**Small remote-controlled humanoid toy robot**

**Who it is for**
- Children aged six and up, who want a friendly robot that travels about, reacts to them and can be posed.
- A mid-priced toy: cost counts at every choice, but it must not look or feel flimsy.

**What it does**
- Travels and turns on hard indoor floors, steered by a 2.4 GHz remote that is developed separately.
- Travels at 0.08 m/s or more until the battery is empty.
- The child sets the head and arms by hand, and they stay where they are put.
- Reacts to touch and to sound, and makes sounds of its own.
- Has lit eyes that can't be seen when they are off.

**Limits**
- At most 225 mm high and 150 mm wide over the hands.
- At most 400 g.
- 45 minutes of play on a charge.
- Charges through USB-C. Plug grips are up to 12.35 × 6.5 mm.

**Rough handling**
- A child's hand pushes with 16 N on the head or a hand, also against the end of its travel, and nothing breaks.
- A child presses the toy down and pushes it along: the drive survives.
- Stays upright on an 8° slope, whichever way it faces and however it is posed.
- Survives a fall from a table, 0.85 m.

**Standards**
- EN 71-1 and IEC 62115. The battery is reached only with a tool, and its screws stay with their cover.

**Looks**
- No screw heads visible from the front.

**Making it**
- 60,000 a year.
- The maker is an injection moulder of toys. Assembly is by hand with screwdrivers, and there is no paint shop, so colours must come from the pieces themselves.

## Design

## What the loads come to

I aim for a figure about 200 mm high, which leaves room under the 225 mm limit. A 16 N push turns into these torques:

- Neck: at an ear, 55 mm from the axis, 16 × 55 = 0.88 N m.
- Shoulder: at the tip of the fist, 59 mm away, 0.94 N m.
- Elbow: 41 mm away, 0.66 N m.

Friction must hold a pose, but can't resist these, so each joint also needs solid stops.

At 320 g the toy weighs 3.14 N. Climbing 8° takes 3.14 × sin 8° = 0.44 N.

## Gliding instead of walking

| Choice | Taken | Weighed | Why it loses |
|---|---|---|---|
| Travel | A driven wheel hidden in each boot | Walking legs | At 200 mm the hips are about 70 mm up. With 20 mm steps, 0.08 m/s takes four steps a second, each with the weight moved over one foot |
| Wheel drive | Motor ahead of the wheel, three small gears | Wheel on the motor's shaft | 24 mm of motor and 7 mm of tyre leave 1 mm in a heel 32 mm wide inside: no room for a clutch |
| Holding a pose | Greased O-rings | Shells that pinch the joint | The friction would hang on screw torque and moulding tolerance |
| Limb covers | One-piece sleeves | Halves | Thighs, shins and forearms would be twelve pieces instead of six, with seams in view |

Two motors steer by their speed difference. Hips and knees then needn't move, and the legs become stiff columns.

## A drive that fits a boot

The tyre is 18 mm across and the gearmotor 12 mm deep, so their axes must be at least 9 + 6 = 15 mm apart. Two gears spanning that would be 16 mm across and hang 1 mm above the floor, below the sole. An idler solves it: three 20-tooth gears of module 0.5, 11 mm across, put the axes 20 mm apart.

- **Speed.** 120 rpm at 3.7 V gives π × 18 × 2 = 113 mm/s. At 3.0 V about 92 mm/s is left, before losses under load.
- **Torque.** The slope asks 0.44 N × 9 mm / 2 = 2 mN m of each wheel. The drive is rated for 12 mN m there, and gives 27 at the current limit.
- **Clutch.** If a hand presses 16 N on one tyre and pushes, rubber with a friction of 0.8 brings 115 mN m. The gearmotor stalls at 57. Four sprung fingers on the last gear are therefore meant to click over notches in the wheel at about 40 mN m. Each is 0.8 mm thick with a ridge along it, which gives a second moment of area of 0.19 mm⁴, and must bend 0.28 mm where it meets the notches, 6 mm from its root. Acetal of 2700 MPa then presses with 3 × 2700 × 0.19 × 0.28 / 6³ = 2.0 N. On 45° flanks 4 mm from the axis, four fingers hold 4 × 2.0 × 4 = 32 mN m without friction, and 1.5 times that, 48, with a friction of 0.2. Fingers 1.05 mm thick would hold 60 or more, and the motor would stall first.

A free roller under each toe stands 34 mm ahead of the wheel.

**Leaning back.** I estimate the centre of mass at 93 mm up and 12 mm ahead of the wheel axles. On wheels alone the toy would tip back at atan(12/93) = 7.4°, short of the 8° asked. A skid under each heel, 0.9 mm off the floor, catches it and moves the tipping edge 13 mm back. The price is ground clearance.

## Joints that hold and then stop

Neck and shoulders are acetal spindles trapped between front and rear shells. Acetal runs well against ABS.

- **Neck.** A 22 × 1.5 O-ring rubs in the collar, for an estimated 35 mN m. The flange meets a rib after 45° each way: 0.88 N m at 11 mm is 80 N on 4 mm², or 20 MPa. The 16 mm bore leads the wires to the head.
- **Shoulder.** A 15 × 2 ring gives about 40 mN m. An arm of 17 g, centred 30 mm out, needs 5. A lug ends the swing at 90° forward and 45° back. It takes 0.94 N m / 9.8 mm = 96 N, which bends it to about 11 MPa.
- **Elbow.** A knuckle turns 45° in a fork on a steel pin, between two O-rings. Its lug takes 0.66 N m / 7.9 mm = 84 N, about 6 MPa.

## Legs on a hidden column

A column rises from each gear case through boot, shin, knee and thigh into a socket in the hip. One 2.6 × 16 screw from inside the pelvis clamps hip and column, with 11 mm of thread in the column. The covers above the boot are simply stacked, so no fastener shows above the sole. The motor's wires lie in an open groove in the column's front.

## Face, touch and sound

Each eye is a ring of 28 LEDs. Light pipes end just behind an unbroken smoked visor, which hides them when they are off. The LEDs are scanned a row at a time at 5 mA each, so the eye board draws only 0.07 A. A copper plate under the crown senses touch. The speaker is in the back of the head, and the microphone in the pelvis, far from it.

## Power

The heaviest steady play takes 0.2 A for motors, 0.3 A for sound, 0.07 A for eyes and 0.03 A for control: 0.6 A. An 800 mAh pouch cell gives 0.8 / 0.6 = 1.3 h. Foam between cell and door leaves it room to swell. The door's two captive screws run in brass inserts. Charging takes 0.8 / 0.28 = 2.9 h plus the final taper, with all loads off.

## Pieces, materials and processes

At 60,000 a year moulds pay for every plastic piece, and self-coloured plastic replaces paint. Shells are 2 mm thick and most limb covers 1.4 to 2 mm, which also keeps the mass down. Most faces along the draw get 0.65° to 1° of draft.

| Pieces | Material | Process | What it asks of the shape |
|---|---|---|---|
| Head, torso, pelvis, door | White ABS | Injection moulding | Halves drawn front and back, the pelvis downwards; cored bosses |
| Limb covers, boots | White ABS | Injection moulding | Open sleeves drawn along the limb |
| Soles, elbows, fists, trim | Blue ABS; ear discs lighter, hand plates white | Injection moulding | Slides for pin holes and side seats |
| Eye mask, clamp, hips, leg frames | Black ABS | Injection moulding | Open on one side for the core |
| Visor, light guide | PC | Injection moulding | Gates on hidden edges |
| Neck, shoulder hubs | Acetal | Injection moulding | Two slides form the waist between flanges |
| Pinions, clutch gears, rollers | Acetal | Injection moulding | Ring gate round the bore |
| Wheels, idlers | PA6 | Injection moulding | Slides for the tyre seat; ring gate on the idler |
| Tyres; microphone boot | Natural rubber; silicone | Compression moulding | Simple draw |
| Touch plate | Copper | Stamping | Flat, one hole |
| Pads | Foam | Die cutting | Flat |
| Two boards | FR4 | Etched and assembled | Screwed flat |

The upper arm's key slants to the draw, so its screw hole is drilled in a jig.

Bought in: gearmotors, cell, speaker, microphone, connectors, switch, O-rings, pins, inserts, screws and their washers.

## Wires

Eight fine wires run through the neck with slack for its turn: six to the eye board and two to the speaker. A pair runs down each leg. The arms carry none. Plugs let each group be tested before it goes in.

## Assembly and service

1. Lay wheels, gears, roller and motor in each sole, close them with the leg frame, and stack boot, shin, knee, thigh and hip.
2. Build arms and head. The head's halves trap neck, ears and crown; the collar follows from below.
3. Screw the legs to the pelvis, then add microphone, waist band and main board.
4. Lay head and arms in the chest, close the back with four screws, and fit cell and door.

The cell comes out with two screws, and four more open the torso. The visor and much of the trim are bonded and don't come off undamaged.

## Check against the brief

| Target | Verdict |
|---|---|
| 225 mm high, 150 mm wide | Met: 201 mm, and 132 mm over the hands |
| 400 g | Met on an estimate of 320 g; to be weighed |
| 0.08 m/s | To be tested: 0.09 m/s at 3.0 V, less what the load and the motor bridge take. If that leaves under 0.08, the gearmotor needs a ratio below 100:1 |
| 45 minutes | Met on rated capacity: 80 minutes at 0.6 A, 48 at the 1.0 A peak |
| 16 N on head and hands | Stops at 20 MPa or less. Not shown for the rest of the load path: the neck's flange and deck must be worked out for a push on the crown, 16 N × 88 mm = 1.4 N m of bending, and the whole tested |
| Pressed and pushed | To be tested before release: a beam estimate puts the clutch's slip at 32 to 48 mN m, over the 27 that the drive gives and under the motor's 57. The fingers' fatigue over many slips is still to be worked out |
| 8° slope | To be tested; estimated limit backward about 10° with both arms back, and about as much forward with both arms forward |
| 0.85 m fall | To be tested |
| Poses stay put | To be tested; the shoulder's estimated friction is 40 mN m against the 5 needed |
| Steering, touch, sound, hidden eyes | Provided for; to be tested |
| USB-C | Met: the pocket is 7 mm high, which leaves the largest grip 0.25 mm above and below, and 0.32 mm at its outer side; 6.6 mm would leave only 0.05 mm above and below. Its 0.5 mm corners let in a grip with sharp corners, which 2 mm corners would keep out |
| Battery access | Met: two captive screws |
| EN 71-1, IEC 62115 | To be tested |
| No screws in front | Met: those of head, torso and door are driven from behind, the soles' from below, and the others lie inside |
| Cost | Not costed: moulds, bought parts and assembly time must be added up before tooling |

**Weak spots I accept**
- The skids clear only 0.9 mm, so carpet with a pile is out, and so are higher edges.
- On a backward slope over about 7° the rollers lift and the toy leans on its skids.
- There are no encoders, so moves are timed and distances drift.
- The controller must ramp the motors gently, or the rollers lift.

design.py (build123d, millimetres) builds the pieces and their assembly, and ends with product, the parts list, where each made piece names the folder of its shop programs. Its other words: bodies: what moves as one, the first standing still; joins: how the copies of a body hold; joints: a tree, each at 0 in the pose drawn; holds_by: the pair that keeps a setting, or hand, or load; stops: copies that meet at the end of a range; couples: gears, screws, belts and cables; rolls: how it runs on the floor; cables: drawn only; order: each copy with the way it comes from, and how far; show: about six seconds of the product at work; along: threaded on before the wire is fixed; yearly: how many are made in a year; spec: the ratings, loads, sizes and flows of such a product; drives: what moves each axis. Part 1 of 3:

FILE: design.py
"""Robo Pal Mini: a remote-controlled toy robot. It glides on one driven wheel in each boot; head and arms are posed by hand."""
import math
from functools import cache

from build123d import *


# ---- Throughout. The robot faces -Y; limbs are drawn for its left side, +X.
WALL, LIMB_WALL, RIB = 2.0, 1.5, 1.4
GAP, BOND = 0.15, 0.06  # between covers; in a bonded seat
DRAFT, LEAST_DRAFT = 1.0, 0.65
SCREW_D, PILOT_D, CLEAR_D, WELL_D = 2.0, 1.6, 2.2, 4.2  # 2 mm screws for plastics
BOSS_D, WELL_BOSS_D, SEAT = 4.0, 6.6, 1.6
STOUT_D, STOUT_PILOT_D, STOUT_CLEAR_D, STOUT_WELL_D, STOUT_BOSS_D = 2.6, 2.1, 2.8, 5.1, 5.2  # 2.6 mm screws that hold the limbs on
LONG_BOSS_D, PILOT_STEP_Y = 4.2, -6  # the front shells' bosses are cored down to the wall by a stepped pin
PIN_D, RUN_D, TIGHT_D = 2.0, 2.2, 1.97  # steel pins, their running and tight bores
LIP = 1.3  # tongue and rebate in the seams
STOP, STOP_H = 3.6, 2.6  # width and height of the neck's stop rib
FOAM_CORNER, FOAM_SQUEEZE = 2, 1  # pads at cell and speaker
BLEND = 0.6  # on the rims of covers and plates
LIFT = 1  # of the whole figure on its wheels; the heights below leave it out

# ---- Head, about its centre. An egg is: half width, front, back, up, down, and how full it is in plan, above and below.
HEAD_Z = 155
HEAD = (48.5, 34, 36, 42, 37.5, 2.4, 2.1, 2.7)
WINDOW = [(0, 21), (12, 20.7), (22.5, 19.3), (31, 15.3), (36.5, 7), (38.2, -2), (37.7, -9), (36.3, -15), (33.4, -20.4), (25, -25.5), (13, -28.1), (0, -28.7)]
VISOR = [*WINDOW[:6], (37.3, -9), (33.8, -15.8), (23, -21.6), (11, -23.5), (0, -23.9)]
BEZEL, VISOR_PROUD, SMILE_TOP, SMILE_PROUD = 1.5, 0.1, -13.3, 0.4
VISOR_T, MASK_BACK, MASK_FLANGE = 1.5, 3.6, 1.0
EYE_X, EYE_Z, DOT_PITCH, DOT_D, PIPE_D = 16.7, -2.5, 2.6, 1.85, 1.55
EYE_DOTS = [(column, row) for column in range(6) for row in range(6) if 1 < math.hypot(column - 2.5, row - 2.5) < 3]
DOTS = [(side * EYE_X + (column - 2.5) * DOT_PITCH, EYE_Z + (2.5 - row) * DOT_PITCH) for side in (-1, 1) for column, row in EYE_DOTS]
GUIDE, GUIDE_Y, LED_ROOM = (51, 20, 1.2), -26.3, 1.0
EYE_BOARD, EYE_BOARD_CORNER, BOARD_T = (54, 30), 5, 1.2
EYE_BOARD_Y = GUIDE_Y + GUIDE[2] + LED_ROOM + BOARD_T
EYE_SCREWS = [(0, EYE_Z + 7), (0, EYE_Z - 7)]
HEAD_SCREWS = [(side * 27, z) for side in (-1, 1) for z in (22.3, -29.3)]
LUG_T, MASK_LEG = 1.5, (4.4, 1.3, 2.4)  # a leg's width, thickness and distance from its screw
HEAD_RIBS_X, HEAD_RIBS_Z = (-34, -27, 27, 34), [(22.3, 45), (-17.5, 34)]  # places; heights and half lengths
HEAD_RIB_T, HEAD_RIB_H, HEAD_RIB_Y = 1.3, 7, 14
EAR_AT, EAR_R, EAR_DISC_R, EAR_H = (45, 1.5, -2.5), 18.5, 13, 7.5
EAR_FLANGE_R, EAR_FOOT, EAR_RECESS = 19.8, -5.3, 1.2
EAR_WALL, EAR_WALL_HOLE_D, EAR_WALL_GAP = 1.8, 29, (-16.5, 9.5)  # the wall behind each ear, and its gap for the mask
CROWN_Z, CROWN = 33, (18, 19.8, 22, 12, 12, 3.2, 3, 3)
CROWN_FOOT, CROWN_ROOF = -2, 9.2
TRAY_T, TRAY_HOLE = 1.5, (28, 31)  # the tray on which the crown's rim stands
TOUCH_PLATE, TOUCH_CORNER, TOUCH_HOLE, TOUCH_HOLE_D = (16, 20, 0.3), 3, (0, -7.5), 1.5
SPEAKER_D, SPEAKER_T, SPEAKER_Y, SPEAKER_Z = 28, 5, 29, 2
CLAMP_SCREW_X, CLAMP_T, SPEAKER_PAD = 20, 1.6, (14, 7, 3)
CLAMP_Y = SPEAKER_Y - SPEAKER_T - SPEAKER_PAD[2] + FOAM_SQUEEZE
GRILLE, GRILLE_D = [(4, 6), (8, 12)], 1.8  # rings of sound holes

# ---- Torso, about the centre of the belly
TORSO_Z = 83
TORSO = (33.7, 28.5, 30, 35, 33.5, 2.3, 4.3, 2.15)
WAIST_LOW, WAIST_HIGH, WAIST_BENDS = (13.3, -19.5), (34, -2), (24, 12)
BAND_H, BAND_IN, BAND_LIP = 1.5, 3.4, 1.8
PANEL = [(0, 24.2), (9, 24), (14, 22.4), (16.7, 18), (17.1, 12), (15.9, 4), (13.7, -2.5), (10.5, -8), (6, -10.6), (0, -11.2)]
PANEL_PROUD = 0.5
PANEL_SUNK, PANEL_PEGS, PEG_D = 1.0, [(-9, 17), (9, 17), (0, -4)], 2.4
COLLAR = (-20.8, 20.8, -23, 20, 2.2)
NECKLINE_Z, NECKLINE_R, NECKLINE_TILT = 32.4, 75, 5
DECK_Z, COLLAR_FLANGE = 28.6, 2.5
NECK_D, NECK_RANGE = 32, 45
NECK_JOURNAL_D, NECK_FLANGE_D = 20, 24
NECK_RING_D, NECK_CORD, NECK_CORD_FITTED, NECK_GROOVE = 22, 1.5, 1.33, 1.75  # greased O-ring of 50 Shore A in the collar's bore: 35 mN m
COLLAR_BORE = NECK_RING_D + 2 * NECK_CORD_FITTED
NECK_TOP, NECK_RIM_D, NECK_KEY, FLANGE_T = 39.8, 36, (41, 5), 1.5
NECK_FOOT = DECK_Z + COLLAR_FLANGE + GAP
UPPER_SCREWS = [(side * 19.7, 25.4) for side in (-1, 1)]
LOWER_SCREWS, PELVIS_LUG = [(side * 25.5, -1) for side in (-1, 1)], (7, 2.4)
CELL, CELL_X, CELL_PAD = (32, 25.5, 10), -1.5, (28, 20, 4)  # 102530 pouch cell with its protection circuit
BAY, BAY_Z, BAY_FLOOR, BAY_WALL = (37, 26), 9.4, 12, 1.3
PH = (3, 2, 4.5, 6)  # JST PH: ways, pitch, depth, height
TROUGH_X, TROUGH_W, LEAD_WINDOW, LEAD_SOCKET_X = (-6, 18), 8.1, 10, -3.5  # the cell's plug and socket lie in the bay's floor
PLUG_PAD = (10, 7, 3)  # keeps them off the pouch
TROUGH_DEEP = PH[2] + PLUG_PAD[2] - FOAM_SQUEEZE
DOOR_T, DOOR_LAP, DOOR_EAR_Y, DOOR_RIBS_X = 1.6, 0.6, 19, (-12, -6, 0, 6, 12)
DOOR_SCREWS = [(side * 22.6, 11.5) for side in (-1, 1)]
CAPTIVE_L, CAPTIVE_NECK, RETAINER = 8, (1.5, 5.2), (4.2, 1.6, 0.4)  # M2 captive screw: length, its neck, and its washer's outside, bore and thickness
INSERT_D, INSERT_L, INSERT_Y = 3, 4, 11  # M2 heat-set insert
HIP_ROOF, ROOF_PAD = 70, 2  # in the leg, and the pad under it
BOARD_Z = HIP_ROOF + LIMB_WALL - TORSO_Z
MAIN_BOARD = [(0, 25), (11.8, 25), (19, 18), (19, -17), (16, -20), (0, -20)]  # one half
MAIN_SCREWS = [(0, -15), (0, 13)]
USB_AT, SWITCH_AT, PORT_Y = (-6.4, 22.8), (6.4, 22.7), 26.3
LAMP_AT, LAMP_HOLE_X, LAMP_HOLE_D = (-0.2, 22.8), 0.5, 1.5  # power and charge lamp; its hole lies clear of the USB plug
# sockets: place, turn and number of ways
SOCKETS = {"left motor": (16, 1, 270, 2), "right motor": (-16, 1, 90, 2), "head": (3, 7, 0, 6), "speaker": (14.5, -7.5, 0, 2), "microphone": (7, -16.8, 0, 2)}
CELL_SOCKET_AT, EYE_SOCKET_AT, TOUCH_SOCKET_AT = (-7.5, 6.5), (8.5, -11.8), (-6, 11.5)
MIC_D, MIC_T, MIC_Z, MIC_BOOT_D = 6, 2.7, -30.8, 8.4

# ---- Arm. A row is: height, x from and to, y from and to, fullness, and the x of its widest line if that isn't 0.
SHOULDER_AT, SHOULDER_TILT = (31, 0, 19.7), 8
SHOULDER_POSE, SHOULDER_BACK, SHOULDER_FORWARD = -16, 45, 90
HUB_D, HUB_FACE = 20, 4
HUB_SEAT, HUB_WALL, HUB_JOURNAL_D, HUB_FLANGE_D, HUB_FLANGE_T = -2.2, 1.8, 11, 16.6, 2.4
HUB_RING_D, HUB_CORD, HUB_CORD_FITTED = 15, 2, 1.78  # greased O-ring of 50 Shore A behind the disc: 40 mN m
HUB_LUG_R, HUB_LUG_W, HUB_LUG_T, HUB_STOP = 12, 6, 3.2, 3  # the lug that ends the swing, and the ribs that it meets
KEY_AF, KEY_FLAT, KEY_CORNER, KEY_L = 9, 4.6, 1.2, 5  # a square key with one corner cut off
ARM_OUT, ARM_LEAN = 7.5, 9
UPPER_ARM = [(-9.6, -6, 10.8, -9.4, 9.4, 2.4), (-4, -5.9, 9.8, -9.3, 9.3, 2.4), (1, -5.8, 8.2, -8.9, 8.9, 2.4), (4.5, -5.6, 6.3, -8, 8, 2.4, -0.3), (7.2, -5.3, 4, -6.3, 6.3, 2.4, -0.8),
             (9, -4.7, 1.5, -4.1, 4.1, 2.4, -1.5), (9.9, -3.6, -0.6, -1.7, 1.7, 2.4, -2)]
ELBOW_AT = (1.8, 0, -17.8)
CUFF = [(4, -8.9, 8.9, -8.8, 8.8, 2.2), (8.1, -7.8, 9, -9.4, 9.4, 2.4, -1.8)]
CUFF_TOP, KNUCKLE_SEAT = 12.5, 5.8
KNUCKLE_KEY_W, KNUCKLE_KEY_Y, KNUCKLE_KEY_TOP = 7, (-5.5, 4.5), 11  # off centre, so that it fits one way round
ELBOW_POSE, ELBOW_RANGE = 29, 45
ELBOW_W, ELBOW_R, KNUCKLE_W = 17, 7.8, 8.4
ELBOW_LUG_R, ELBOW_LUG_W, ELBOW_LUG_ANGLE = 10.2, 6.4, 12
FORK_CUP_D, FORK_CUP_END, FORK_SLOT, FORK_END, ELBOW_PIN_L = 14, -12.4, -6.8, -26, 14
KNURL_D, KNURL_L, KNURL_RIDGES = 2.15, 2.2, 14  # on the elbow pin
ELBOW_RING_D, ELBOW_CORD, ELBOW_CORD_FITTED = 7, 1.2, 1.02  # greased O-rings of 50 Shore A beside the knuckle: 15 mN m
WRIST_Z = -22
FOREARM = [(WRIST_Z, -11.3, 11.3, -11.3, 11.3, 2.3), (-15, -11, 11, -11, 11, 2.3), (-8, -10, 10, -10, 10, 2.3), (-3, -8.7, 8.7, -8.6, 8.6, 2.3)]
FOREARM_MOUTH = [(-12, -7.3), (0, -3.9), (12, -3.6)]
FIST_Z, FIST = -29.5, (10.9, 10.9, 10.9, 17, 11.6, 2.3, 3, 2.4)
THUMB_AT, THUMB = (-6.2, -6.2, 0), (4.3, 4.3, 4.3, 5, 5, 2, 2, 2)
FINGERS_AT, FINGER = [(-8.6, -0.4, 0), (-8.1, 3.8, 0)], (4.1, 3, 3, 5, 6, 2, 2, 2)
FIST_WALL, WRIST_SPIGOT, FORK_KEY_X = 2.4, 2.2, 5.2
PLATE, PLATE_PROUD = (18, 20), 0.6  # an oval about its peg
PLATE_SUNK, PLATE_PEG_Z = 0.7, 1.5

# ---- Leg, about a point under the knee
LEG_X, LEG_Y = 25.5, 5.5
HIP = [(52.5, -7.5, 5.5, -7.3, 7.3, 2.8, -0.5), (58, -9.8, 5.7, -8.1, 7.9, 2.55, -1.5), (63.5, -10.8, 5.9, -9.9, 8.4, 2.35, -2.2), (HIP_ROOF, -11, 6.2, -14.5, 9, 2.3, -2.5)]
HIP_WALL = 1.2
HIP_OPENING = [(45, -11.65, 6.85, -15.65, 9.65, 2.3, -2.5), (HIP_ROOF, -11.15, 6.35, -15.15, 9.15, 2.3, -2.5)]
THIGH = [(42, -11, 10.15, -10.75, 10.75, 2.3), (50, -10.8, 9.85, -10.5, 10.5, 2.3), (56, -10.4, 9.45, -10.15, 10.15, 2.3), (60.5, -9.5, 9, -9.7, 9.7, 2.3, 0.3), (63.8, -8, 8.2, -8.9, 8.9, 2.3, 0.6),
         (66.3, -6, 7.3, -7.8, 7.8, 2.3, 0.8)]
THIGH_SCOOP = [(-13, 51.5), (-8.5, 54.6), (-4, 56.4), (0, 57.6), (2.8, 60.8), (5.4, 63.8), (10, 65.8)]
KNEE_Z, KNEE_BAND, KNEE_BORE = 40, 10.1, 8.2
KNEE_BOSS_X, KNEE_BOSS = 9, (3.6, 6.2, 6.2, 6.2, 6.2, 2, 2, 2)
KNEE_PAD_Y, KNEE_PAD = 7.4, (7.4, 4.2, 4.2, 4.6, 4.6, 3, 3, 3)
SHIN = [(11, -16.5, 16.5, -17.4, 19.6, 2.6), (19, -15.9, 15.9, -16.2, 18.2, 2.6), (28, -14.2, 14.2, -14.1, 15.6, 2.5), (34.5, -12.2, 12.2, -12, 12.9, 2.4), (38, -10.6, 10.6, -10.6, 10.9, 2.3)]
INSTEP = [(-19, 30), (-4.5, 13.3)]
ANKLE = [(-2, 12.5), (0.5, 13.6), (3.3, 17.2), (8, 19.6), (13, 18.2), (17.5, 14.8), (24, 13.5)]
SOLE_BOTTOM, SOLE_TOP, SOLE_FLOOR = 0.8, 7.3, 2.8  # with the lift, the soles clear the floor by 1.8
SOLE_EDGE = [(SOLE_BOTTOM, 1.3), (1.4, 0.65), (2.5, 0.25), (4.3, 0.07), (SOLE_TOP, 0)]  # height and how far it draws in
SKID_Y, SKID_W, SKID_H, SKID_R = (17, 21.3), 4, 0.9, 0.3  # under the heel: it meets the floor before the robot leans past its wheels
TOE_Y, TOE = -14.5, (18.5, 19.8, 26, 17.6, 17.6, 2.25, 2.15, 2.15)
HEEL_Y, HEEL = 8, [(SOLE_TOP, -17.4, 17.4, -22, 13.3, 2.6), (14, -16.6, 16.6, -21, 12.2, 2.6), (21.5, -15.2, 15.2, -19, 9.8, 2.6)]
WELT, NOTCH_Y, NOTCH_X = 0.3, -2.5, 16.7
BOOT_WALL, TOE_EXTRA, SHIN_WEB = 1.4, 0.6, 32
HEEL_CAP_AT, HEEL_CAP = (16.6, 8.5, 11.8), (2.6, 6, 6, 6.4, 6.4, 2, 2, 2)
POST_TOP = HIP_ROOF - ROOF_PAD - LIMB_WALL
POST = [(17.6, 10, 13, 3.5), (POST_TOP, 8, 11, 3)]  # height, width, depth, corner radius
POST_WALL, POST_SCREW_Y, POST_PLUG = 1.8, 2.4, 11.5  # the column is solid round its screw for so long
WIRE_GROOVE, PLUG_NOTCH = (1.5, 1.2), (3.7, -0.7, 9.5)  # in the column's front: width and depth; width, back and height
POST_WIRE_Y, PLUG_WAY, FUNNEL = -2.2, (5.6, 3.4), 0.6  # passes a JST SH plug of 4 x 2.8
SOLE_SCREWS, APRON_T = [(-10.3, -23), (10.3, -23), (-10.3, 2)], 2.4

# ---- Drive in each boot: N20 gearmotor, pinion, idler, clutch gear and wheel, 1:1
MODULE, TEETH, BACKLASH = 0.5, 20, 0.1
TYRE_D, TYRE_W, DRUM_D, TYRE_STRETCH, ROLLER_D, ROLLER_W = 18, 7, 11.4, 0.5, 8, 8
AXLE_Z, ROLLER_Z, WHEEL_Y, ROLLER_Y = TYRE_D / 2 - LIFT, ROLLER_D / 2 - LIFT, 8, -26
IDLER_Y, MOTOR_Y = WHEEL_Y - MODULE * TEETH, WHEEL_Y - 2 * MODULE * TEETH
MOTOR, MOTOR_FACE, SHAFT_D, SHAFT_FLAT = (24, 12, 10), 8.3, 3, 2.5
GEAR_X, GEAR_W, WHEEL_END, IDLER_END = 9.4, 3, -4.7, 8.4
WHEEL_WEB, WHEEL_HUB_END, SMALL_HUB_D, SET_BACK = 1.5, 5.9, 3.9, 0.5  # the wheel's drum ends so far short of the gears
# Slip clutch: four fingers of the gear click over notches in the drum at 40 mN m
FINGERS, FINGER_R, FINGER_T, FINGER_W, FINGER_L, NOSE_R = 4, 3.95, 0.8, 2.4, 8, 4.4
NOTCHES, NOTCH_BORE_R, NOTCH_R, NOTCH_END = 12, 4.05, 4.42, 3.4
CASE_X, CASE_WALL, CASE_SPLIT = 12.6, 1.2, AXLE_Z + PIN_D / 2
WHEEL_PIN_L, IDLER_PIN_L, ROLLER_PIN_L, PIN_ROOM = 24, 8, 14, 0.3  # ISO 2338; room at each end for the tolerance of their length
WHEEL_PIN_END, IDLER_PIN_END = 15.4, 14.2

SLOPE, LEAST_SLOPE = (math.tan(math.radians(angle)) for angle in (DRAFT, LEAST_DRAFT))
UP, DOWN, FRONT, REAR = (0, 0, 1), (0, 0, -1), (0, -1, 0), (0, 1, 0)
BASE, TOP = (Align.CENTER, Align.CENTER, Align.MIN), (Align.CENTER, Align.CENTER, Align.MAX)
SHOULDER = Pos(SHOULDER_AT) * Rot(0, -SHOULDER_TILT, 0)  # in the torso; X is the axis
ARM_ON_HUB = Pos(ARM_OUT, 0, 0) * Rot(0, -ARM_LEAN, 0)
LEGS = [Pos(side * LEG_X, LEG_Y, LIFT) for side in (1, -1)]


# ---------------------------------------------------------------- Forms that several pieces use
def ring(z, x0, x1, y0, y1, n, widest=0):
    """A level outline between an ellipse (n = 2) and a rectangle."""
    points = []
    for k in range(24):
        s, c = math.sin(math.radians(15 * k + 7)), math.cos(math.radians(15 * k + 7))
        r = (abs(s) ** n + abs(c) ** n) ** (-1 / n)
        points.append((widest + r * s * (x1 - widest if s > 0 else widest - x0), r * c * (y1 if c > 0 else -y0), z))
    return Wire([Edge.make_spline(points, periodic=True, parameters=list(range(25)))])


def sleeve(rows, wall=0, below=0, above=0):
    """A smooth body through rows, wall inside them, and run on past its ends."""
    rings = []
    for k, (z, x0, x1, y0, y1, *rest) in enumerate(rows):
        rings.append(ring(z - below * (k == 0) + above * (k == len(rows) - 1), x0 + wall, x1 - wall, y0 + wall, y1 - wall, *rest))
    return Solid.make_loft(rings)


@cache
def egg(size, wall=0):
    """A smooth closed body, wall inside its size."""
    half, front, back, up, down = (v - wall for v in size[:5])
    rings = []
    for k in range(16):
        t = math.radians(-87 + 174 * k / 15)
        n = size[6] if t > 0 else size[7]
        r = (abs(math.sin(t)) ** n + math.cos(t) ** n) ** (-1 / n)
        s = r * math.cos(t)
        rings.append(ring(r * math.sin(t) * (up if t > 0 else down), -half * s, half * s, -front * s, back * s, size[5]))
    return Solid.make_loft(rings)


def egg_front(size, x, z, wall):
    """The y of an egg's front, wall under its skin."""
    half, front, _, up, down = (v - wall for v in size[:5])
    high, n = (up, size[6]) if z > 0 else (down, size[7])
    level = (1 - abs(z / high) ** n) ** (1 / n)
    return -front * (level ** size[5] - abs(x / half) ** size[5]) ** (1 / size[5])


def front_prism(points, grow=0, y0=-45, y1=-5, slope=0):
    """A smooth outline in X and Z, grown all round and drawn along Y; with a slope it draws in toward y0. Half an outline is mirrored first."""
    if points[-1][0] == 0:
        points = [*points, *((-x, z) for x, z in points[-2:0:-1])]
    points = [Vector(x, 0, z) for x, z in points]
    ways = [(b - p).normalized() + (p - a).normalized() for a, p, b in zip(points[-1:] + points, points, points[1:] + points[:1])]

    def outline(y, by):
        grown = [p + way.cross(Vector(REAR)).normalized() * by + Vector(0, y, 0) for p, way in zip(points, ways)]
        return Wire([Edge.make_spline(grown[1:] + grown[:1], periodic=True)])

    if slope:
        return Solid.make_loft([outline(y0, grow - slope * (y1 - y0)), outline(y1, grow)], ruled=True)
    return Solid.extrude(Face(outline(y0, grow)), (0, y1 - y0, 0))


def seam(size, wall, y0, y1):
    """The outline of an egg in its seam, drawn along Y."""
    points = []
    for k in range(48):
        s, c = math.sin(math.radians(7.5 * k + 3)), math.cos(math.radians(7.5 * k + 3))
        high, n = (size[3], size[6]) if c > 0 else (size[4], size[7])
        r = (abs(s) ** n + abs(c) ** n) ** (-1 / n)
        points.append((r * s * (size[0] - wall), r * c * (high - wall)))
    return front_prism(points, 0, y0, y1)


def post(d, tip, root, slope=SLOPE):
    """A boss or a cored hole: d across at its tip, with draft toward its root."""
    way = Vector(root) - Vector(tip)
    return Solid.make_cone(d / 2, d / 2 + slope * way.length, way.length, Plane(tip, z_dir=way))


def pilot(mouth, bottom, d=PILOT_D):
    """A cored hole in which a screw forms its thread."""
    way = Vector(bottom) - Vector(mouth)
    r = d / 2 + 0.04
    return Solid.make_cone(r, r - way.length * LEAST_SLOPE, way.length, Plane(mouth, z_dir=way))


def stepped_pilot(x, z, bottom):
    """The hole in a long boss of a front shell: it leads the screw, takes its thread, and cores the boss down to the wall."""
    return [post(SCREW_D + 0.1, (x, PILOT_STEP_Y, z), (x, 0.5, z), LEAST_SLOPE), pilot((x, PILOT_STEP_Y, z), (x, bottom, z))]


def rod(d, start, end):
    way = Vector(end) - Vector(start)
    return Solid.make_cylinder(d / 2, way.length, Plane(start, z_dir=way))


def lead_in(d, mouth, inward, size=0.3):
    """The chamfer at the mouth of a bore."""
    return Solid.make_cone(d / 2 + size + 0.1, d / 2 - 0.1, size + 0.2, Plane(Vector(mouth) - Vector(inward) * 0.1, z_dir=inward))


def block(x, y, z):
    """A box between pairs of limits."""
    return Solid.make_box(*(abs(b - a) for a, b in (x, y, z)), Plane((min(x), min(y), min(z))))


def rib(x, y, z, along, corner=0, draft=DRAFT):
    """A rib or a pocket with draft: it has its size at the first limit of the axis along, and grows toward the second."""
    limits = dict(X=x, Y=y, Z=z)
    tip, root = limits[along]
    across = [name for name in "XYZ" if name != along]
    grown = math.tan(math.radians(draft)) * abs(root - tip)
    centre = [root if name == along else sum(limits[name]) / 2 for name in "XYZ"]
    plane = Plane(centre, [name == across[0] for name in "XYZ"], [(name == along) * (tip - root) for name in "XYZ"])
    width, height = (abs(limits[name][1] - limits[name][0]) + 2 * grown for name in across)
    with BuildPart() as part:
        with BuildSketch(plane):
            RectangleRounded(width, height, corner + grown) if corner else Rectangle(width, height)
        extrude(amount=abs(root - tip), taper=draft)
    return part.solid()


def channel(x, z, side, depth=34):
    """What the mould's core takes out of a half shell: it has its size at the seam, and narrows toward that side."""
    less = LEAST_SLOPE * depth
    return rib((x[0] + less, x[1] - less), (side * depth, -side), (z[0] + less, z[1] - less), "Y", draft=LEAST_DRAFT)


def under_deck(z):
    """All that lies under a deck which rises from the seam, at z, by its draft."""
    with BuildPart() as part:
        with BuildSketch(Plane.YZ):
            Polygon((-30, z + 30 * LEAST_SLOPE), (-30, z - 20), (30, z - 20), (30, z + 30 * LEAST_SLOPE), (0, z), align=None)
        extrude(amount=30, both=True)
    return part.solid()


def turned(profile):
    """A body of revolution about Z from corners (radius, height)."""
    with BuildPart() as part:
        with BuildSketch(Plane.XZ):
            Polygon(*profile, align=None)
        revolve(axis=Axis.Z)
    return part.solid()


def stop_gap(half_angle, inner_r, z0, z1):
    """The part of a flange, about -Y, that is left out for a stop rib."""
    with BuildPart() as part:
        with BuildSketch(Plane.XY.offset(z0)):
            apex = (STOP / 2 + 0.03) / math.sin(math.radians(half_angle))
            dx, dy = 30 * math.sin(math.radians(half_angle)), 30 * math.cos(math.radians(half_angle))
            Polygon((0, apex), (-dx, apex - dy), (0, -40), (dx, apex - dy), align=None)
            Circle(inner_r, mode=Mode.SUBTRACT)
        extrude(amount=z1 - z0)
    return part.solid()


def rim_edges(cover, facing=None):
    """The edges in which a cover's outer face meets its other faces. A plate's outer face is named by the way it faces."""
    *others, skin = cover.faces().sort_by(Axis((0, 0, 0), facing) if facing else SortBy.AREA)
    return ShapeList(edge for edge in skin.edges() if any(edge in face.edges() for face in others))


def both_sides(shape):
    return [shape, shape.mirror(Plane.YZ)]


def mirrored(piece):
    with BuildPart() as part:
        add(piece.solid().mirror(Plane.YZ))
    return part.part


def half_shell(size, room, side):
    """The front (side -1) half of an egg with its rebate, or the rear half with its tongue."""
    with BuildPart() as shell:
        add(egg(size))
        split(bisect_by=Plane.XZ, keep=Keep.TOP if side < 0 else Keep.BOTTOM)
        if side > 0:
            add(seam(size, WALL / 2 + 0.05, -LIP, 0.5))
        add(room, mode=Mode.SUBTRACT)
        if side < 0:
            add(seam(size, WALL / 2 - 0.05, -LIP - GAP, 1).cut(seam(size, WALL + 0.3, -3, 2)), mode=Mode.SUBTRACT)
    return shell.part


def screw_well(x, y, z):
    """Clearance hole and sunk seat of a screw that is driven from the rear into a boss that ends at y."""
    return [rod(CLEAR_D, (x, y - 0.5, z), (x, y + SEAT + 1, z)), post(WELL_D, (x, y + SEAT, z), (x, 45, z))]


# ---------------------------------------------------------------- Head
def ear_seat():
    flange_top = EAR_FOOT + FLANGE_T + 0.05
    seat = turned([(0, EAR_FOOT - 0.7), (EAR_FLANGE_R + GAP, EAR_FOOT - 0.05), (EAR_FLANGE_R + GAP, flange_top), (EAR_R + GAP, flange_top + 0.08), (EAR_R + GAP, 9), (0, 9)])
    return Pos(EAR_AT) * Rot(0, 90, 0) * seat


def neck_seat():
    top = NECK_TOP + TORSO_Z - HEAD_Z + 0.08
    r, rim, low = NECK_D / 2 + 0.1, NECK_RIM_D / 2 + 0.1, top - FLANGE_T - 0.16
    seat = turned([(0, -45), (r, -45), (r, low - 0.12), (rim, low), (rim, top), (r, top + 0.12), (r, top + 5), (0, top + 5)])
    x, y = NECK_KEY[0] / 2 + 0.15, NECK_KEY[1] / 2 + 0.06
    return seat.fuse(block((-x, x), (-y, y), (low - 0.06, top + 0.06)))


def neck_deck(side):
    """A plate over the neck's rim, on two webs that take its keys.."""
    top = NECK_TOP + TORSO_Z - HEAD_Z
    wide, inside = NECK_KEY[0] / 2, NECK_RIM_D / 2 - 0.1
    return rib((-wide, wide), (0, side * 40), (-45, top + 1.7), "Y", draft=LEAST_DRAFT).cut(channel((-inside, inside), (top - FLANGE_T - 0.04, top + 0.04), side))


def ear_wall(side):
    """Stands behind the flange of an ear, and takes a fall on it.."""
    x = EAR_AT[0] + EAR_FOOT - 0.05
    wall = rib((x - EAR_WALL, x), (0, side * 30), (-32, 28), "Y", draft=LEAST_DRAFT)
    return wall.cut(rod(EAR_WALL_HOLE_D, (30, 0, EAR_AT[2]), (50, 0, EAR_AT[2])) if side > 0 else channel((30, 50), EAR_WALL_GAP, side))


def crown_tray(side):
    """The crown stands on it all round."""
    floor, inside = CROWN_Z + CROWN_FOOT - 0.05, CROWN[0] + 2 * GAP
    with BuildPart() as part:
        add(rib((-inside - RIB, inside + RIB), (0, side * 32), (floor - TRAY_T, 50), "Y", draft=LEAST_DRAFT))
        add(channel((-inside, inside), (floor, 55), side), mode=Mode.SUBTRACT)
        with BuildSketch(Plane.XY.offset(floor - 3)):
            Ellipse(TRAY_HOLE[0] / 2, TRAY_HOLE[1] / 2)
        extrude(amount=5, mode=Mode.SUBTRACT)
    return part.solid()


def head_shell(side):
    """What both halves of the head have: the seats that trap neck, ears and crown, and four screw bosses."""
    with BuildPart() as room:
        add(egg(HEAD, WALL))
        add([neck_deck(side), crown_tray(side), *both_sides(ear_wall(side))], mode=Mode.SUBTRACT)
        for x, z in HEAD_SCREWS:
            add(post(LONG_BOSS_D, (x, -LUG_T, z), (x, -32, z), LEAST_SLOPE) if side < 0 else post(WELL_BOSS_D, (x, 0, z), (x, 35, z)), mode=Mode.SUBTRACT)
            if z < 0:  # web that ties a lower boss to the wall
                add(rib((x - 1.2, x + 1.2), (min(0, side * LUG_T), side * 22), (z - 8, z - 1), "Y"), mode=Mode.SUBTRACT)
        if side > 0:  # stiffening ribs, speaker seat and the bosses of its clamp
            half = HEAD_RIB_T / 2
            ribs = [rib((x - half, x + half), (HEAD_RIB_Y, 40), (-28, 22), "Y", draft=LEAST_DRAFT) for x in HEAD_RIBS_X]
            ribs += [rib((-wide, wide), (HEAD_RIB_Y, 40), (z - half, z + half), "Y", draft=LEAST_DRAFT) for z, wide in HEAD_RIBS_Z]
            add(ribs[0].fuse(*ribs[1:]).cut(egg(HEAD, WALL + HEAD_RIB_H)), mode=Mode.SUBTRACT)
            add(post(SPEAKER_D + 3.4, (0, SPEAKER_Y - 2.5, SPEAKER_Z), (0, 40, SPEAKER_Z)), mode=Mode.SUBTRACT)
            add(rod(SPEAKER_D + 0.3, (0, 20, SPEAKER_Z), (0, SPEAKER_Y, SPEAKER_Z)))
            add(lead_in(SPEAKER_D + 0.3, (0, SPEAKER_Y - 2.5, SPEAKER_Z), REAR, 0.4))
            add(post(SPEAKER_D - 2.6, (0, 40, SPEAKER_Z), (0, 22, SPEAKER_Z)) & egg(HEAD, WALL - 0.1))
            add(both_sides(post(BOSS_D, (CLAMP_SCREW_X, CLAMP_Y, SPEAKER_Z), (CLAMP_SCREW_X, 40, SPEAKER_Z))), mode=Mode.SUBTRACT)
    with BuildPart() as shell:
        add(half_shell(HEAD, room.part, side))
        add(both_sides(ear_seat()), mode=Mode.SUBTRACT)
        add(neck_seat(), mode=Mode.SUBTRACT)
        add(Pos(0, 0, CROWN_Z) * egg(CROWN, -GAP).cut(block((-30, 30), (-30, 30), (-20, CROWN_FOOT + 0.4))), mode=Mode.SUBTRACT)
    return shell.part


def make_head_front():
    with BuildPart() as part:
        add(head_shell(-1))
        add(front_prism(WINDOW, 0, y1=-12), mode=Mode.SUBTRACT)
        fillet(rim_edges(part).sort_by(SortBy.LENGTH)[-1], BLEND)  # the shell rolls in to the face
        key_foot = NECK_TOP - FLANGE_T + TORSO_Z - HEAD_Z  # the rebate runs into the seats of the neck's keys
        add(block((-NECK_KEY[0] / 2, NECK_KEY[0] / 2), (-LIP - GAP, 1), (key_foot - 1, key_foot)), mode=Mode.SUBTRACT)
        for x, z in HEAD_SCREWS:
            add(stepped_pilot(x, z, egg_front(HEAD, x, z, WALL) + 0.3 if z > 0 else -13.5), mode=Mode.SUBTRACT)
    return part.part


def well_mouth(x, z, grow=0):
    """A lower well leaves the shell at a slant; this takes off the feather edge."""
    outward = Vector(math.copysign(1, x), 0, -2).normalized()
    with BuildPart() as part:
        for y, shift, wide in ((7, 0.05, WELL_D / 2), (24, 3.4, WELL_D / 2 + 0.6)):
            with BuildSketch(Plane(Vector(x, y, z) + outward * shift, outward, REAR)):
                Ellipse(WELL_D / 2 + shift + grow, wide + grow)
        loft()
    return part.solid()


def make_head_rear():
    with BuildPart() as part:
        add(head_shell(1))
        for x, z in HEAD_SCREWS:
            add(screw_well(x, 0, z), mode=Mode.SUBTRACT)
            if z < 0:
                add(well_mouth(x, z), mode=Mode.SUBTRACT)
        with BuildSketch(Plane.XZ.offset(-SPEAKER_Y)):  # sound holes
            with Locations((0, SPEAKER_Z)):
                Circle(GRILLE_D / 2)
                for radius, count in GRILLE:
                    with PolarLocations(radius, count):
                        Circle(GRILLE_D / 2)
        extrude(amount=-10, mode=Mode.SUBTRACT)
        add(both_sides(pilot((CLAMP_SCREW_X, CLAMP_Y, SPEAKER_Z), (CLAMP_SCREW_X, CLAMP_Y + 7, SPEAKER_Z))), mode=Mode.SUBTRACT)
    return part.part


def light_pipes(d=PIPE_D, past=0):
    """One for each dot, from the diffusing plate through the mask to just behind the visor."""
    return [post(d, (x, egg_front(HEAD, x, z, VISOR_T + 0.35) - past, z), (x, GUIDE_Y, z)) for x, z in DOTS]


def beside_leg(x, z, into_lug=0):
    """The room along a leg of the mask that the head's boss takes."""
    up = math.copysign(1, z)
    return Pos(x, -LUG_T, z - up * MASK_LEG[2]) * Rot(up * DRAFT, 0, 0) * block((-3, 3), (into_lug, -50), (0, up * 9))


def make_eye_mask():
    """Black backing of the face: bezel, seats for visor and smile, a hole for each dot, and four lugs under the head's screws."""
    with BuildPart() as part:
        add(egg(HEAD, 0.2))
        add(front_prism(WINDOW, -GAP, -36, -16, LEAST_SLOPE), mode=Mode.INTERSECT)
        add(egg(HEAD, WALL + 0.12) & front_prism(WINDOW, MASK_FLANGE, -36, -14, SLOPE))
        add(egg(HEAD, MASK_BACK), mode=Mode.SUBTRACT)
        recess = front_prism(VISOR, 0.12 - BEZEL).fuse(block((-45, 45), (-44, -6), (-35, SMILE_TOP + 0.1)))
        add(recess.cut(egg(HEAD, VISOR_T + BOND)), mode=Mode.SUBTRACT)
        for x, z in HEAD_SCREWS:
            wide, thick, off = MASK_LEG
            leg_z = z - math.copysign(off + thick / 2, z)
            add(rib((x - wide / 2, x + wide / 2), (0, -32), (leg_z - thick / 2, leg_z + thick / 2), "Y") & egg(HEAD, 2.5))
            add(beside_leg(x, z), mode=Mode.SUBTRACT)
            with BuildSketch(Plane.XZ):
                with Locations((x, z)):
                    Circle(BOSS_D / 2 + 0.1)
                with Locations((x, (z + leg_z) / 2)):
                    Rectangle(BOSS_D + 0.2, abs(z - leg_z))
                with Locations((x, z)):
                    Circle(CLEAR_D / 2, mode=Mode.SUBTRACT)
            extrude(amount=LUG_T)
        for x, z in EYE_SCREWS:
            add(post(BOSS_D + 0.4, (x, GUIDE_Y, z), (x, -31, z)))
            add(pilot((x, GUIDE_Y, z), (x, -31.5, z)), mode=Mode.SUBTRACT)
        add(light_pipes(DOT_D, 1), mode=Mode.SUBTRACT)
    return part.part


def make_visor():
    """One unbroken smoked window: the dots glow through it."""
    with BuildPart() as part:
        add(egg(HEAD, -VISOR_PROUD))
        add(front_prism(VISOR, -BEZEL), mode=Mode.INTERSECT)
        add(egg(HEAD, VISOR_T), mode=Mode.SUBTRACT)
    return part.part


def make_smile():
    with BuildPart() as part:
        add(front_prism(WINDOW, -0.12))
        add(block((-45, 45), (-50, 0), (SMILE_TOP, 30)), mode=Mode.SUBTRACT)
        add(front_prism(VISOR, 0.1 - BEZEL, -50, 0), mode=Mode.SUBTRACT)
        fillet([edge for edge in part.edges() if edge.length > 20 and edge.center().Z > SMILE_TOP - 0.1], 0.9)  # round tips
        add(egg(HEAD, -SMILE_PROUD), mode=Mode.INTERSECT)
        add(egg(HEAD, VISOR_T), mode=Mode.SUBTRACT)
    return part.part


def make_light_guide():
    """A diffusing plate over the LEDs, with the pipes that show as dots."""
    with BuildPart() as part:
        with BuildSketch(Plane.XZ.offset(-GUIDE_Y)):
            with Locations((0, EYE_Z)):
                RectangleRounded(*GUIDE[:2], 4)
        extrude(amount=-GUIDE[2])
        add(light_pipes())
        fillet([edge for edge in part.edges().filter_by(GeomType.CIRCLE) if edge.center().Y < GUIDE_Y - 1], 0.4)  # round tips find the mask's holes
        with BuildSketch(Plane.XZ.offset(-GUIDE_Y - GUIDE[2])):  # spacers that leave room for the LEDs
            with Locations(*EYE_SCREWS):
                Circle(2.4)
        extrude(amount=-LED_ROOM)
        add([rod(CLEAR_D, (x, -30, z), (x, -20, z)) for x, z in EYE_SCREWS], mode=Mode.SUBTRACT)
    return part.part


def make_eye_board():
    with BuildPart() as part:
        with BuildSketch():
            RectangleRounded(*EYE_BOARD, EYE_BOARD_CORNER)
            with Locations(*((x, z - EYE_Z) for x, z in EYE_SCREWS)):
                Circle(CLEAR_D / 2, mode=Mode.SUBTRACT)
        extrude(amount=BOARD_T)
    return part.part


def make_speaker_clamp():
    with BuildPart() as part:
        with BuildSketch():
            SlotCenterToCenter(2 * CLAMP_SCREW_X, 7)
            with GridLocations(2 * CLAMP_SCREW_X, 0, 2, 1):
                Circle(CLEAR_D / 2, mode=Mode.SUBTRACT)
        extrude(amount=CLAMP_T)
        add(rib((-15, 15), (-0.5, 0.5), (CLAMP_T + 2, CLAMP_T), "Z"))
    return part.part


def foam_pad(size):
    with BuildPart() as part:
        with BuildSketch():
            RectangleRounded(*size[:2], FOAM_CORNER)
        extrude(amount=size[2])
    return part.part


def make_speaker_pad():
    return foam_pad(SPEAKER_PAD)


def make_ear_ring():
    floor = EAR_H - EAR_RECESS
    with BuildPart() as part:
        with BuildSketch(Plane.XZ):
            with BuildLine():
                Polyline((EAR_R - 0.05, 1), (EAR_R, EAR_FOOT + FLANGE_T), (EAR_FLANGE_R, EAR_FOOT + FLANGE_T), (EAR_FLANGE_R, EAR_FOOT), (EAR_R - WALL, EAR_FOOT), (EAR_R - 2.15, 1))
                Spline((EAR_R - 2.15, 1), (EAR_R - 3.3, 3.5), (EAR_DISC_R, floor - WALL), tangents=[(-0.03, 1), (-1, 0)])
                Polyline((EAR_DISC_R, floor - WALL), (PEG_D / 2 + 0.05, floor - WALL), (PEG_D / 2 + 0.05, floor), (EAR_DISC_R + 0.1, floor), (EAR_DISC_R + 0.1, EAR_H))
                Spline((EAR_DISC_R + 0.1, EAR_H), (EAR_R - 1.7, 5.5), (EAR_R - 0.05, 1), tangents=[(1, -0.2), (0.02, -1)])
            make_face()
        revolve(axis=Axis.Z)
    return part.part


def make_ear_disc():
    with BuildPart() as part:
        with BuildSketch(Plane.XZ):
            with BuildLine():
                Polyline((EAR_DISC_R, EAR_RECESS), (EAR_DISC_R, 0), (EAR_DISC_R - 3, 0))
                Spline((EAR_DISC_R - 3, 0), (7, 1.1), (PEG_D / 2, 1.8))
                Polyline((PEG_D / 2, 1.8), (PEG_D / 2, -1.7), (PEG_D / 2 - 0.3, -2), (0, -2), (0, 3.6))
                Spline((0, 3.6), (8, 2.9), (EAR_DISC_R, EAR_RECESS), tangents=[(1, 0), (1, -0.8)])
            make_face()
        revolve(axis=Axis.Z)
    return part.part


def make_crown():
    with BuildPart() as room:
        add(egg(CROWN, WALL))
        split(bisect_by=Plane.XY.offset(CROWN_ROOF), keep=Keep.BOTTOM)  # flat for the touch plate
    with BuildPart() as part:
        add(egg(CROWN))
        add(under_deck(CROWN_FOOT), mode=Mode.SUBTRACT)
        add(room.part, mode=Mode.SUBTRACT)
    return part.part


def make_touch_plate():
    with BuildPart() as part:
        with BuildSketch():
            RectangleRounded(*TOUCH_PLATE[:2], TOUCH_CORNER)
            with Locations(TOUCH_HOLE):
                Circle(TOUCH_HOLE_D / 2, mode=Mode.SUBTRACT)
        extrude(amount=TOUCH_PLATE[2])
    return part.part


def make_neck():
    """Two keys lie in the head's seam. It turns in the torso's deck, its O-ring rubs in the collar, and its flange has a gap for the stop rib."""
    under, over, groove = DECK_Z - WALL - 0.05, DECK_Z + 0.05, NECK_FOOT - NECK_GROOVE
    r, journal, lip = NECK_D / 2, NECK_JOURNAL_D / 2, COLLAR_BORE / 2 - GAP
    with BuildPart() as part:
        with BuildSketch(Plane.XZ):
            Polygon((journal - 2, under - 0.45), (journal - 1.95, under - STOP_H), (NECK_FLANGE_D / 2, under - STOP_H), (NECK_FLANGE_D / 2, under), (journal, under), (journal, over),
                    (lip, over), (lip, groove), (NECK_RING_D / 2, groove), (NECK_RING_D / 2, NECK_FOOT), (r, NECK_FOOT), (r, NECK_TOP - FLANGE_T), (NECK_RIM_D / 2, NECK_TOP - FLANGE_T),
                    (NECK_RIM_D / 2, NECK_TOP), (r - 1.7, NECK_TOP), (r - 1.9, NECK_FOOT + 2), (r - 2.4, NECK_FOOT + 1.5), (journal - 1.2, NECK_FOOT + 1.5), (journal - 1.9, NECK_FOOT + 0.8), align=None)
        revolve(axis=Axis.Z)
        with BuildSketch(Plane.XY.offset(NECK_TOP)):
            RectangleRounded(*NECK_KEY, 0.3)
            Circle(r, mode=Mode.SUBTRACT)
        extrude(amount=-FLANGE_T)
        add(block((-15, 15), (-1, 15), (0, under - FLANGE_T)), mode=Mode.SUBTRACT)  # clears the battery box
        add(stop_gap(NECK_RANGE, journal, under - 3, under), mode=Mode.SUBTRACT)
    return part.part


# ---------------------------------------------------------------- Torso
def under_waist(rise, side=0):
    """All that lies under the waist line, lifted by rise. For a shell on that side, the cut has draft."""
    half = [(0, WAIST_LOW[1]), WAIST_LOW, WAIST_HIGH, (70, WAIST_HIGH[1]), (70, -70)]
    with BuildPart() as part:
        with BuildSketch(Plane.XZ.offset(60)) as line:
            Polygon(*((x, z + rise) for x, z in half[:0:-1]), *((-x, z + rise) for x, z in half[1:]), align=None)
            for (x, _), radius in zip((WAIST_LOW, WAIST_HIGH), WAIST_BENDS):
                fillet([corner for corner in line.vertices() if math.isclose(abs(corner.X), x)], radius)
        extrude(amount=120, dir=(0, 1, 0))
    return Pos(0, side * 25, 0) * Rot(-side * LEAST_DRAFT, 0, 0) * Pos(0, -side * 25, 0) * part.solid()


def collar_prism(grow=0):
    """The collar's outline, on a deck that has draft toward the seam."""
    with BuildPart() as part:
        add(sleeve([(DECK_Z - 1, *COLLAR), (DECK_Z + 11, *(v - math.copysign(12 * SLOPE, v) for v in COLLAR[:4]), COLLAR[4])], -grow))
        add(under_deck(DECK_Z - 0.1), mode=Mode.SUBTRACT)
    return part.solid()


def neckline(rise=0):
    """The hollow that lets the chest dip in front of the neck."""
    return Pos(0, 0, NECKLINE_Z + rise) * Rot(NECKLINE_TILT, 0, 0) * rod(2 * NECKLINE_R, (0, -35, NECKLINE_R), (0, 35, NECKLINE_R))


def panel_plate(grow, outer, inner):
    """The chest panel's outline, between two depths under the skin."""
    return (front_prism(PANEL, grow) & egg(TORSO, outer)).cut(egg(TORSO, inner))


def door_prism(grow, y0=15):
    with BuildPart() as part:
        with BuildSketch(Plane.XZ.offset(-y0)):
            with Locations((0, BAY_Z)):
                RectangleRounded(BAY[0] + 2 * (DOOR_LAP + grow), BAY[1] + 2 * (DOOR_LAP + grow), 2.5 + grow)
        extrude(amount=-25)
    return part.solid()


def door_ear(x, z, grow=0):
    """A tab of the door, with room for its screw's well."""
    d = WELL_BOSS_D - 0.1 + 2 * grow
    return post(d, (x, DOOR_EAR_Y, z), (x, 35, z)).fuse(rib((math.copysign(BAY[0] / 2 - 0.3 - 5 * grow, x), x), (DOOR_EAR_Y, 35), (z - d / 2 + 0.1, z + d / 2 - 0.1), "Y"))


PORT_Z = BOARD_Z + BOARD_T + 1.6


def port_pocket(grow, y):
    """The flat hollow under the door that lets a USB-C plug's 12.35 x 6.5 grip reach its socket."""
    return rib((USB_AT[0] - 6.5 - grow, SWITCH_AT[0] + 4.5 + grow), (y, 35), (PORT_Z - 3.5 - grow, PORT_Z + 3.5 + grow), "Y", 0.5)


def shoulder_seat():
    """Bore for the hub's journal, and a recess whose floor is dished for draft."""
    low, bore = HUB_SEAT - HUB_WALL - 1, HUB_JOURNAL_D / 2 + 0.12
    return SHOULDER * Rot(0, 90, 0) * turned([(0, low), (bore, low), (bore, HUB_SEAT - 0.12), (HUB_D / 2 + 0.3, HUB_SEAT + 0.1), (HUB_D / 2 + 0.6, 6), (0, 6)])


def shoulder_stop(side):
    """The rib on the bearing wall that the hub's lug meets flat: in the chest with the arm forward, in the back with the arm back.."""
    x, flank = (HUB_SEAT - HUB_WALL - HUB_LUG_T, 0), HUB_LUG_W / 2 + 0.03
    start = math.sqrt((HUB_FLANGE_D / 2 + 0.3) ** 2 - flank ** 2)
    if side < 0:
        return SHOULDER * rib(x, (-start, -28), (flank + 0.04, flank + HUB_STOP), "Y", draft=LEAST_DRAFT)
    lug_way = Rot(SHOULDER_BACK, 0, 0)
    near, far = ((lug_way * Pos(0, flank, -r)).position for r in (start, HUB_LUG_R))
    return SHOULDER * rib(x, (near.Y + 0.2, 28), (far.Z, near.Z + 0.4), "Y", draft=LEAST_DRAFT).cut(lug_way * block((-20, 20), (-20, flank), (-30, 0)))


def lead_trough(wall=0):
    """The hollow in the bay's floor in which the cell's plug and socket lie.."""
    half = TROUGH_W / 2 + wall
    return rib((TROUGH_X[0] - (wall == 0), TROUGH_X[1] + wall), (BAY_FLOOR - TROUGH_DEEP - wall, BAY_FLOOR + 0.5), (BAY_Z - half, BAY_Z + half), "Y")

def torso_shell(side):
    """What chest and back both have: neck deck, collar seat, shoulder bearings and four screw bosses."""
    bearing = HUB_SEAT - HUB_WALL
    with BuildPart() as room:
        add(egg(TORSO, WALL))
        if side < 0:  # the wall dips behind the chest panel
            add(front_prism(PANEL, 1.2).cut(egg(TORSO, WALL + PANEL_SUNK)), mode=Mode.SUBTRACT)
        deck = rib((-22.3, 22.3), (0, side * 35), (DECK_Z - WALL + 0.18, 45), "Y")  # a plate that hangs from the shell by two webs
        add(deck.cut(channel((COLLAR[0] + 0.2, COLLAR[1] - 0.2), (DECK_Z - 0.1, 50), side, 36)), mode=Mode.SUBTRACT)
        add(both_sides(SHOULDER * rib((bearing + 0.12, 12), (0, side * 28), (-12, 20), "Y")), mode=Mode.SUBTRACT)
        for (x, z), y in [*((p, 0) for p in UPPER_SCREWS), *((p, PELVIS_LUG[1] / 2) for p in LOWER_SCREWS)]:
            add(post(LONG_BOSS_D, (x, -y, z), (x, -30, z), LEAST_SLOPE) if side < 0 else post(WELL_BOSS_D, (x, y, z), (x, 30, z)), mode=Mode.SUBTRACT)
        add(both_sides(shoulder_stop(side)), mode=Mode.SUBTRACT)
        if side < 0:  # stop rib of the neck
            add(rib((-STOP / 2, STOP / 2), (-NECK_JOURNAL_D / 2 - 0.3, -30), (DECK_Z - WALL - STOP_H, DECK_Z), "Y"), mode=Mode.SUBTRACT)
        else:  # battery box, door bosses and the wall behind the port
            wide, high = (size / 2 + BAY_WALL for size in BAY)
            add([rib((-wide, wide), (BAY_FLOOR - WALL, 35), (BAY_Z - high, BAY_Z + high), "Y", 1.5 + BAY_WALL), lead_trough(BAY_WALL - 0.1)], mode=Mode.SUBTRACT)
            for x, z in DOOR_SCREWS:
                add(rib((x * 0.7, x + math.copysign(4.6, x)), (DOOR_EAR_Y - LIMB_WALL, 30), (z - 4.6, z + 4.6), "Y", 3.5), mode=Mode.SUBTRACT)
                add(rib((x * 0.8, x + math.copysign(INSERT_D, x)), (INSERT_Y, DOOR_EAR_Y), (z - INSERT_D, z + INSERT_D), "Y", 2), mode=Mode.SUBTRACT)
            add(port_pocket(1.2, PORT_Y - 1.1), mode=Mode.SUBTRACT)
    with BuildPart() as shell:
        add(half_shell(TORSO, room.part, side))
        add(under_waist(BAND_H / 2 + 0.02, side), mode=Mode.SUBTRACT)
        add(collar_prism(GAP), mode=Mode.SUBTRACT)
        add(rod(NECK_JOURNAL_D + 0.3, (0, 0, DECK_Z - 3), (0, 0, DECK_Z + 1)), mode=Mode.SUBTRACT)
        add(both_sides(shoulder_seat()), mode=Mode.SUBTRACT)
    return shell.part


def make_chest():
    with BuildPart() as part:
        add(torso_shell(-1))
        add(neckline(), mode=Mode.SUBTRACT)
        add(front_prism(PANEL, GAP).cut(egg(TORSO, PANEL_SUNK)), mode=Mode.SUBTRACT)
        add([rod(PEG_D + 0.15, (x, -20, z), (x, -35, z)) for x, z in PANEL_PEGS], mode=Mode.SUBTRACT)
        for x, z in UPPER_SCREWS + LOWER_SCREWS:
            add(stepped_pilot(x, z, egg_front(TORSO, x, z, WALL) + 0.5), mode=Mode.SUBTRACT)
    return part.part


def make_back():
    with BuildPart() as part:
        add(torso_shell(1))
        for (x, z), y in [*((p, 0) for p in UPPER_SCREWS), *((p, PELVIS_LUG[1] / 2) for p in LOWER_SCREWS)]:
            add(screw_well(x, y, z), mode=Mode.SUBTRACT)
        add(rib((-BAY[0] / 2, BAY[0] / 2), (BAY_FLOOR, 35), (BAY_Z - BAY[1] / 2, BAY_Z + BAY[1] / 2), "Y", 1.5), mode=Mode.SUBTRACT)
        add(door_prism(GAP).cut(egg(TORSO, DOOR_T + 0.05)), mode=Mode.SUBTRACT)
        for x, z in DOOR_SCREWS:
            add(door_ear(x, z, GAP), mode=Mode.SUBTRACT)
            add(rod(RETAINER[0] + 0.4, (x, DOOR_EAR_Y - RETAINER[2] - 0.2, z), (x, DOOR_EAR_Y, z)), mode=Mode.SUBTRACT)
            add(post(CLEAR_D + 0.1, (x, INSERT_Y + INSERT_L, z), (x, DOOR_EAR_Y, z)), mode=Mode.SUBTRACT)
            add([rod(INSERT_D, (x, INSERT_Y, z), (x, INSERT_Y + INSERT_L, z)), lead_in(INSERT_D, (x, INSERT_Y, z), REAR)], mode=Mode.SUBTRACT)  # set from inside, against a shoulder
        add(port_pocket(0, PORT_Y), mode=Mode.SUBTRACT)
        with BuildSketch(Plane.XZ.offset(-20)):
            with Locations((USB_AT[0], PORT_Z)):
                RectangleRounded(9.6, 3.9, 1.3)  # USB-C receptacle
            with Locations((SWITCH_AT[0], PORT_Z + 0.6)):
                RectangleRounded(4.8, 2.6, 0.5)  # switch lever
            with Locations((LAMP_HOLE_X, PORT_Z - 0.6)):
                Circle(LAMP_HOLE_D / 2)  # lamp
        extrude(amount=-10, mode=Mode.SUBTRACT)
        add(lead_trough(), mode=Mode.SUBTRACT)
        with BuildSketch(Plane.XZ.offset(-BAY_FLOOR)):  # window through which the socket is drawn out on its lead
            with Locations((TROUGH_X[0] - 0.5, BAY_Z)):
                RectangleRounded(LEAD_WINDOW, LEAD_WINDOW, 1.5, align=(Align.MAX, Align.CENTER))
        extrude(amount=3, mode=Mode.SUBTRACT)
        floor = BAY_FLOOR - TROUGH_DEEP
        for x in (LEAD_SOCKET_X - 1.1, LEAD_SOCKET_X + PH[3] + 1.9):  # sills at both ends of plug and socket
            add(rib((x, x + 1), (floor + 1.3, floor - 0.3), (BAY_Z - TROUGH_W / 2 - 0.3, BAY_Z + TROUGH_W / 2 + 0.3), "Y"))
        end = CELL_X + CELL[0] / 2 + 0.6  # a stop keeps the cell off its own leads
        add(rib((end, end + 1.2), (BAY_FLOOR + 5, BAY_FLOOR - 0.3), (BAY_Z + 7, BAY_Z + BAY[1] / 2 + 0.4), "Y"))
    return part.part


def make_chest_panel():
    with BuildPart() as part:
        add(panel_plate(0, -PANEL_PROUD, PANEL_SUNK - BOND))
        fillet(rim_edges(part, FRONT), BLEND)
        for x, z in PANEL_PEGS:
            add(post(PEG_D - 0.05, (x, -23.5, z), (x, -35, z)) & egg(TORSO, 0.3))
    return part.part


def make_collar():
    with BuildPart() as part:
        add(collar_prism())
        add(egg(TORSO, -0.25), mode=Mode.INTERSECT)
        add(neckline(0.25), mode=Mode.SUBTRACT)
        add(post(NECK_D + 0.4, (0, 0, DECK_Z + COLLAR_FLANGE), (0, 0, 45)), mode=Mode.SUBTRACT)
        add([rod(COLLAR_BORE, (0, 0, 20), (0, 0, 45)), lead_in(COLLAR_BORE, (0, 0, DECK_Z + COLLAR_FLANGE), DOWN)], mode=Mode.SUBTRACT)
        with BuildSketch(Plane.XY.offset(DECK_Z - 0.2)):  # cored from below where it is deep
            Circle(NECK_D / 2 + 3)
            Circle(NECK_D / 2 + 1.6, mode=Mode.SUBTRACT)
            with Locations((0, -22)):
                Rectangle(50, 20, mode=Mode.SUBTRACT)
            with Locations((0, 22)):
                Rectangle(50, 20, mode=Mode.SUBTRACT)
        extrude(amount=3, mode=Mode.SUBTRACT)
    return part.part


def make_battery_door():
    """Two captive screws hold it. Its ribs press on a foam pad, which leaves the cell room to swell."""
    pad_back = BAY_FLOOR + CELL[2] + CELL_PAD[2] - FOAM_SQUEEZE
    with BuildPart() as part:
        add(door_prism(0))
        add(egg(TORSO, DOOR_T), mode=Mode.SUBTRACT)
        for x, z in DOOR_SCREWS:
            add(door_ear(x, z))
        add([rib((x - 0.45, x + 0.45), (pad_back, 35), (BAY_Z - 9, BAY_Z + 9), "Y") for x in DOOR_RIBS_X])
        add(egg(TORSO), mode=Mode.INTERSECT)
        for x, z in DOOR_SCREWS:
            add(screw_well(x, DOOR_EAR_Y, z), mode=Mode.SUBTRACT)
    return part.part


def make_cell_pad():
    return foam_pad(CELL_PAD)


def make_plug_pad():
    return foam_pad(PLUG_PAD)


def make_waist_band():
    """Trapped between pelvis and upper shells; its lip lies inside the pelvis."""
    with BuildPart() as part:
        add(egg(TORSO, -0.1))
        add(under_waist(-BAND_H / 2), mode=Mode.SUBTRACT)
        add(egg(TORSO, WALL + 0.12).cut(under_waist(-BAND_H / 2 - BAND_LIP)))
        add(under_waist(BAND_H / 2), mode=Mode.INTERSECT)
        add(egg(TORSO, BAND_IN), mode=Mode.SUBTRACT)
        add(both_sides(LEG_IN_TORSO * sleeve(HIP_OPENING, -LIMB_WALL - GAP, above=LIMB_WALL + GAP)), mode=Mode.SUBTRACT)  # clears the hip cups
    return part.part


LEG_IN_TORSO = Pos(LEG_X, LEG_Y, -TORSO_Z)


def plug_way(low, high):
    """Passes a motor's plug from the leg into the torso, through a funnel.."""
    with BuildPart() as part:
        for z, more in ((low - 0.1, FUNNEL + 0.1), (low + FUNNEL, 0), (high, SLOPE * (high - low - FUNNEL))):
            with BuildSketch(Plane.XY.offset(z)):
                with Locations((0, POST_WIRE_Y)):
                    RectangleRounded(PLUG_WAY[0] + 2 * more, PLUG_WAY[1] + 2 * more, 1 + more)
        loft(ruled=True)
    return part.solid()
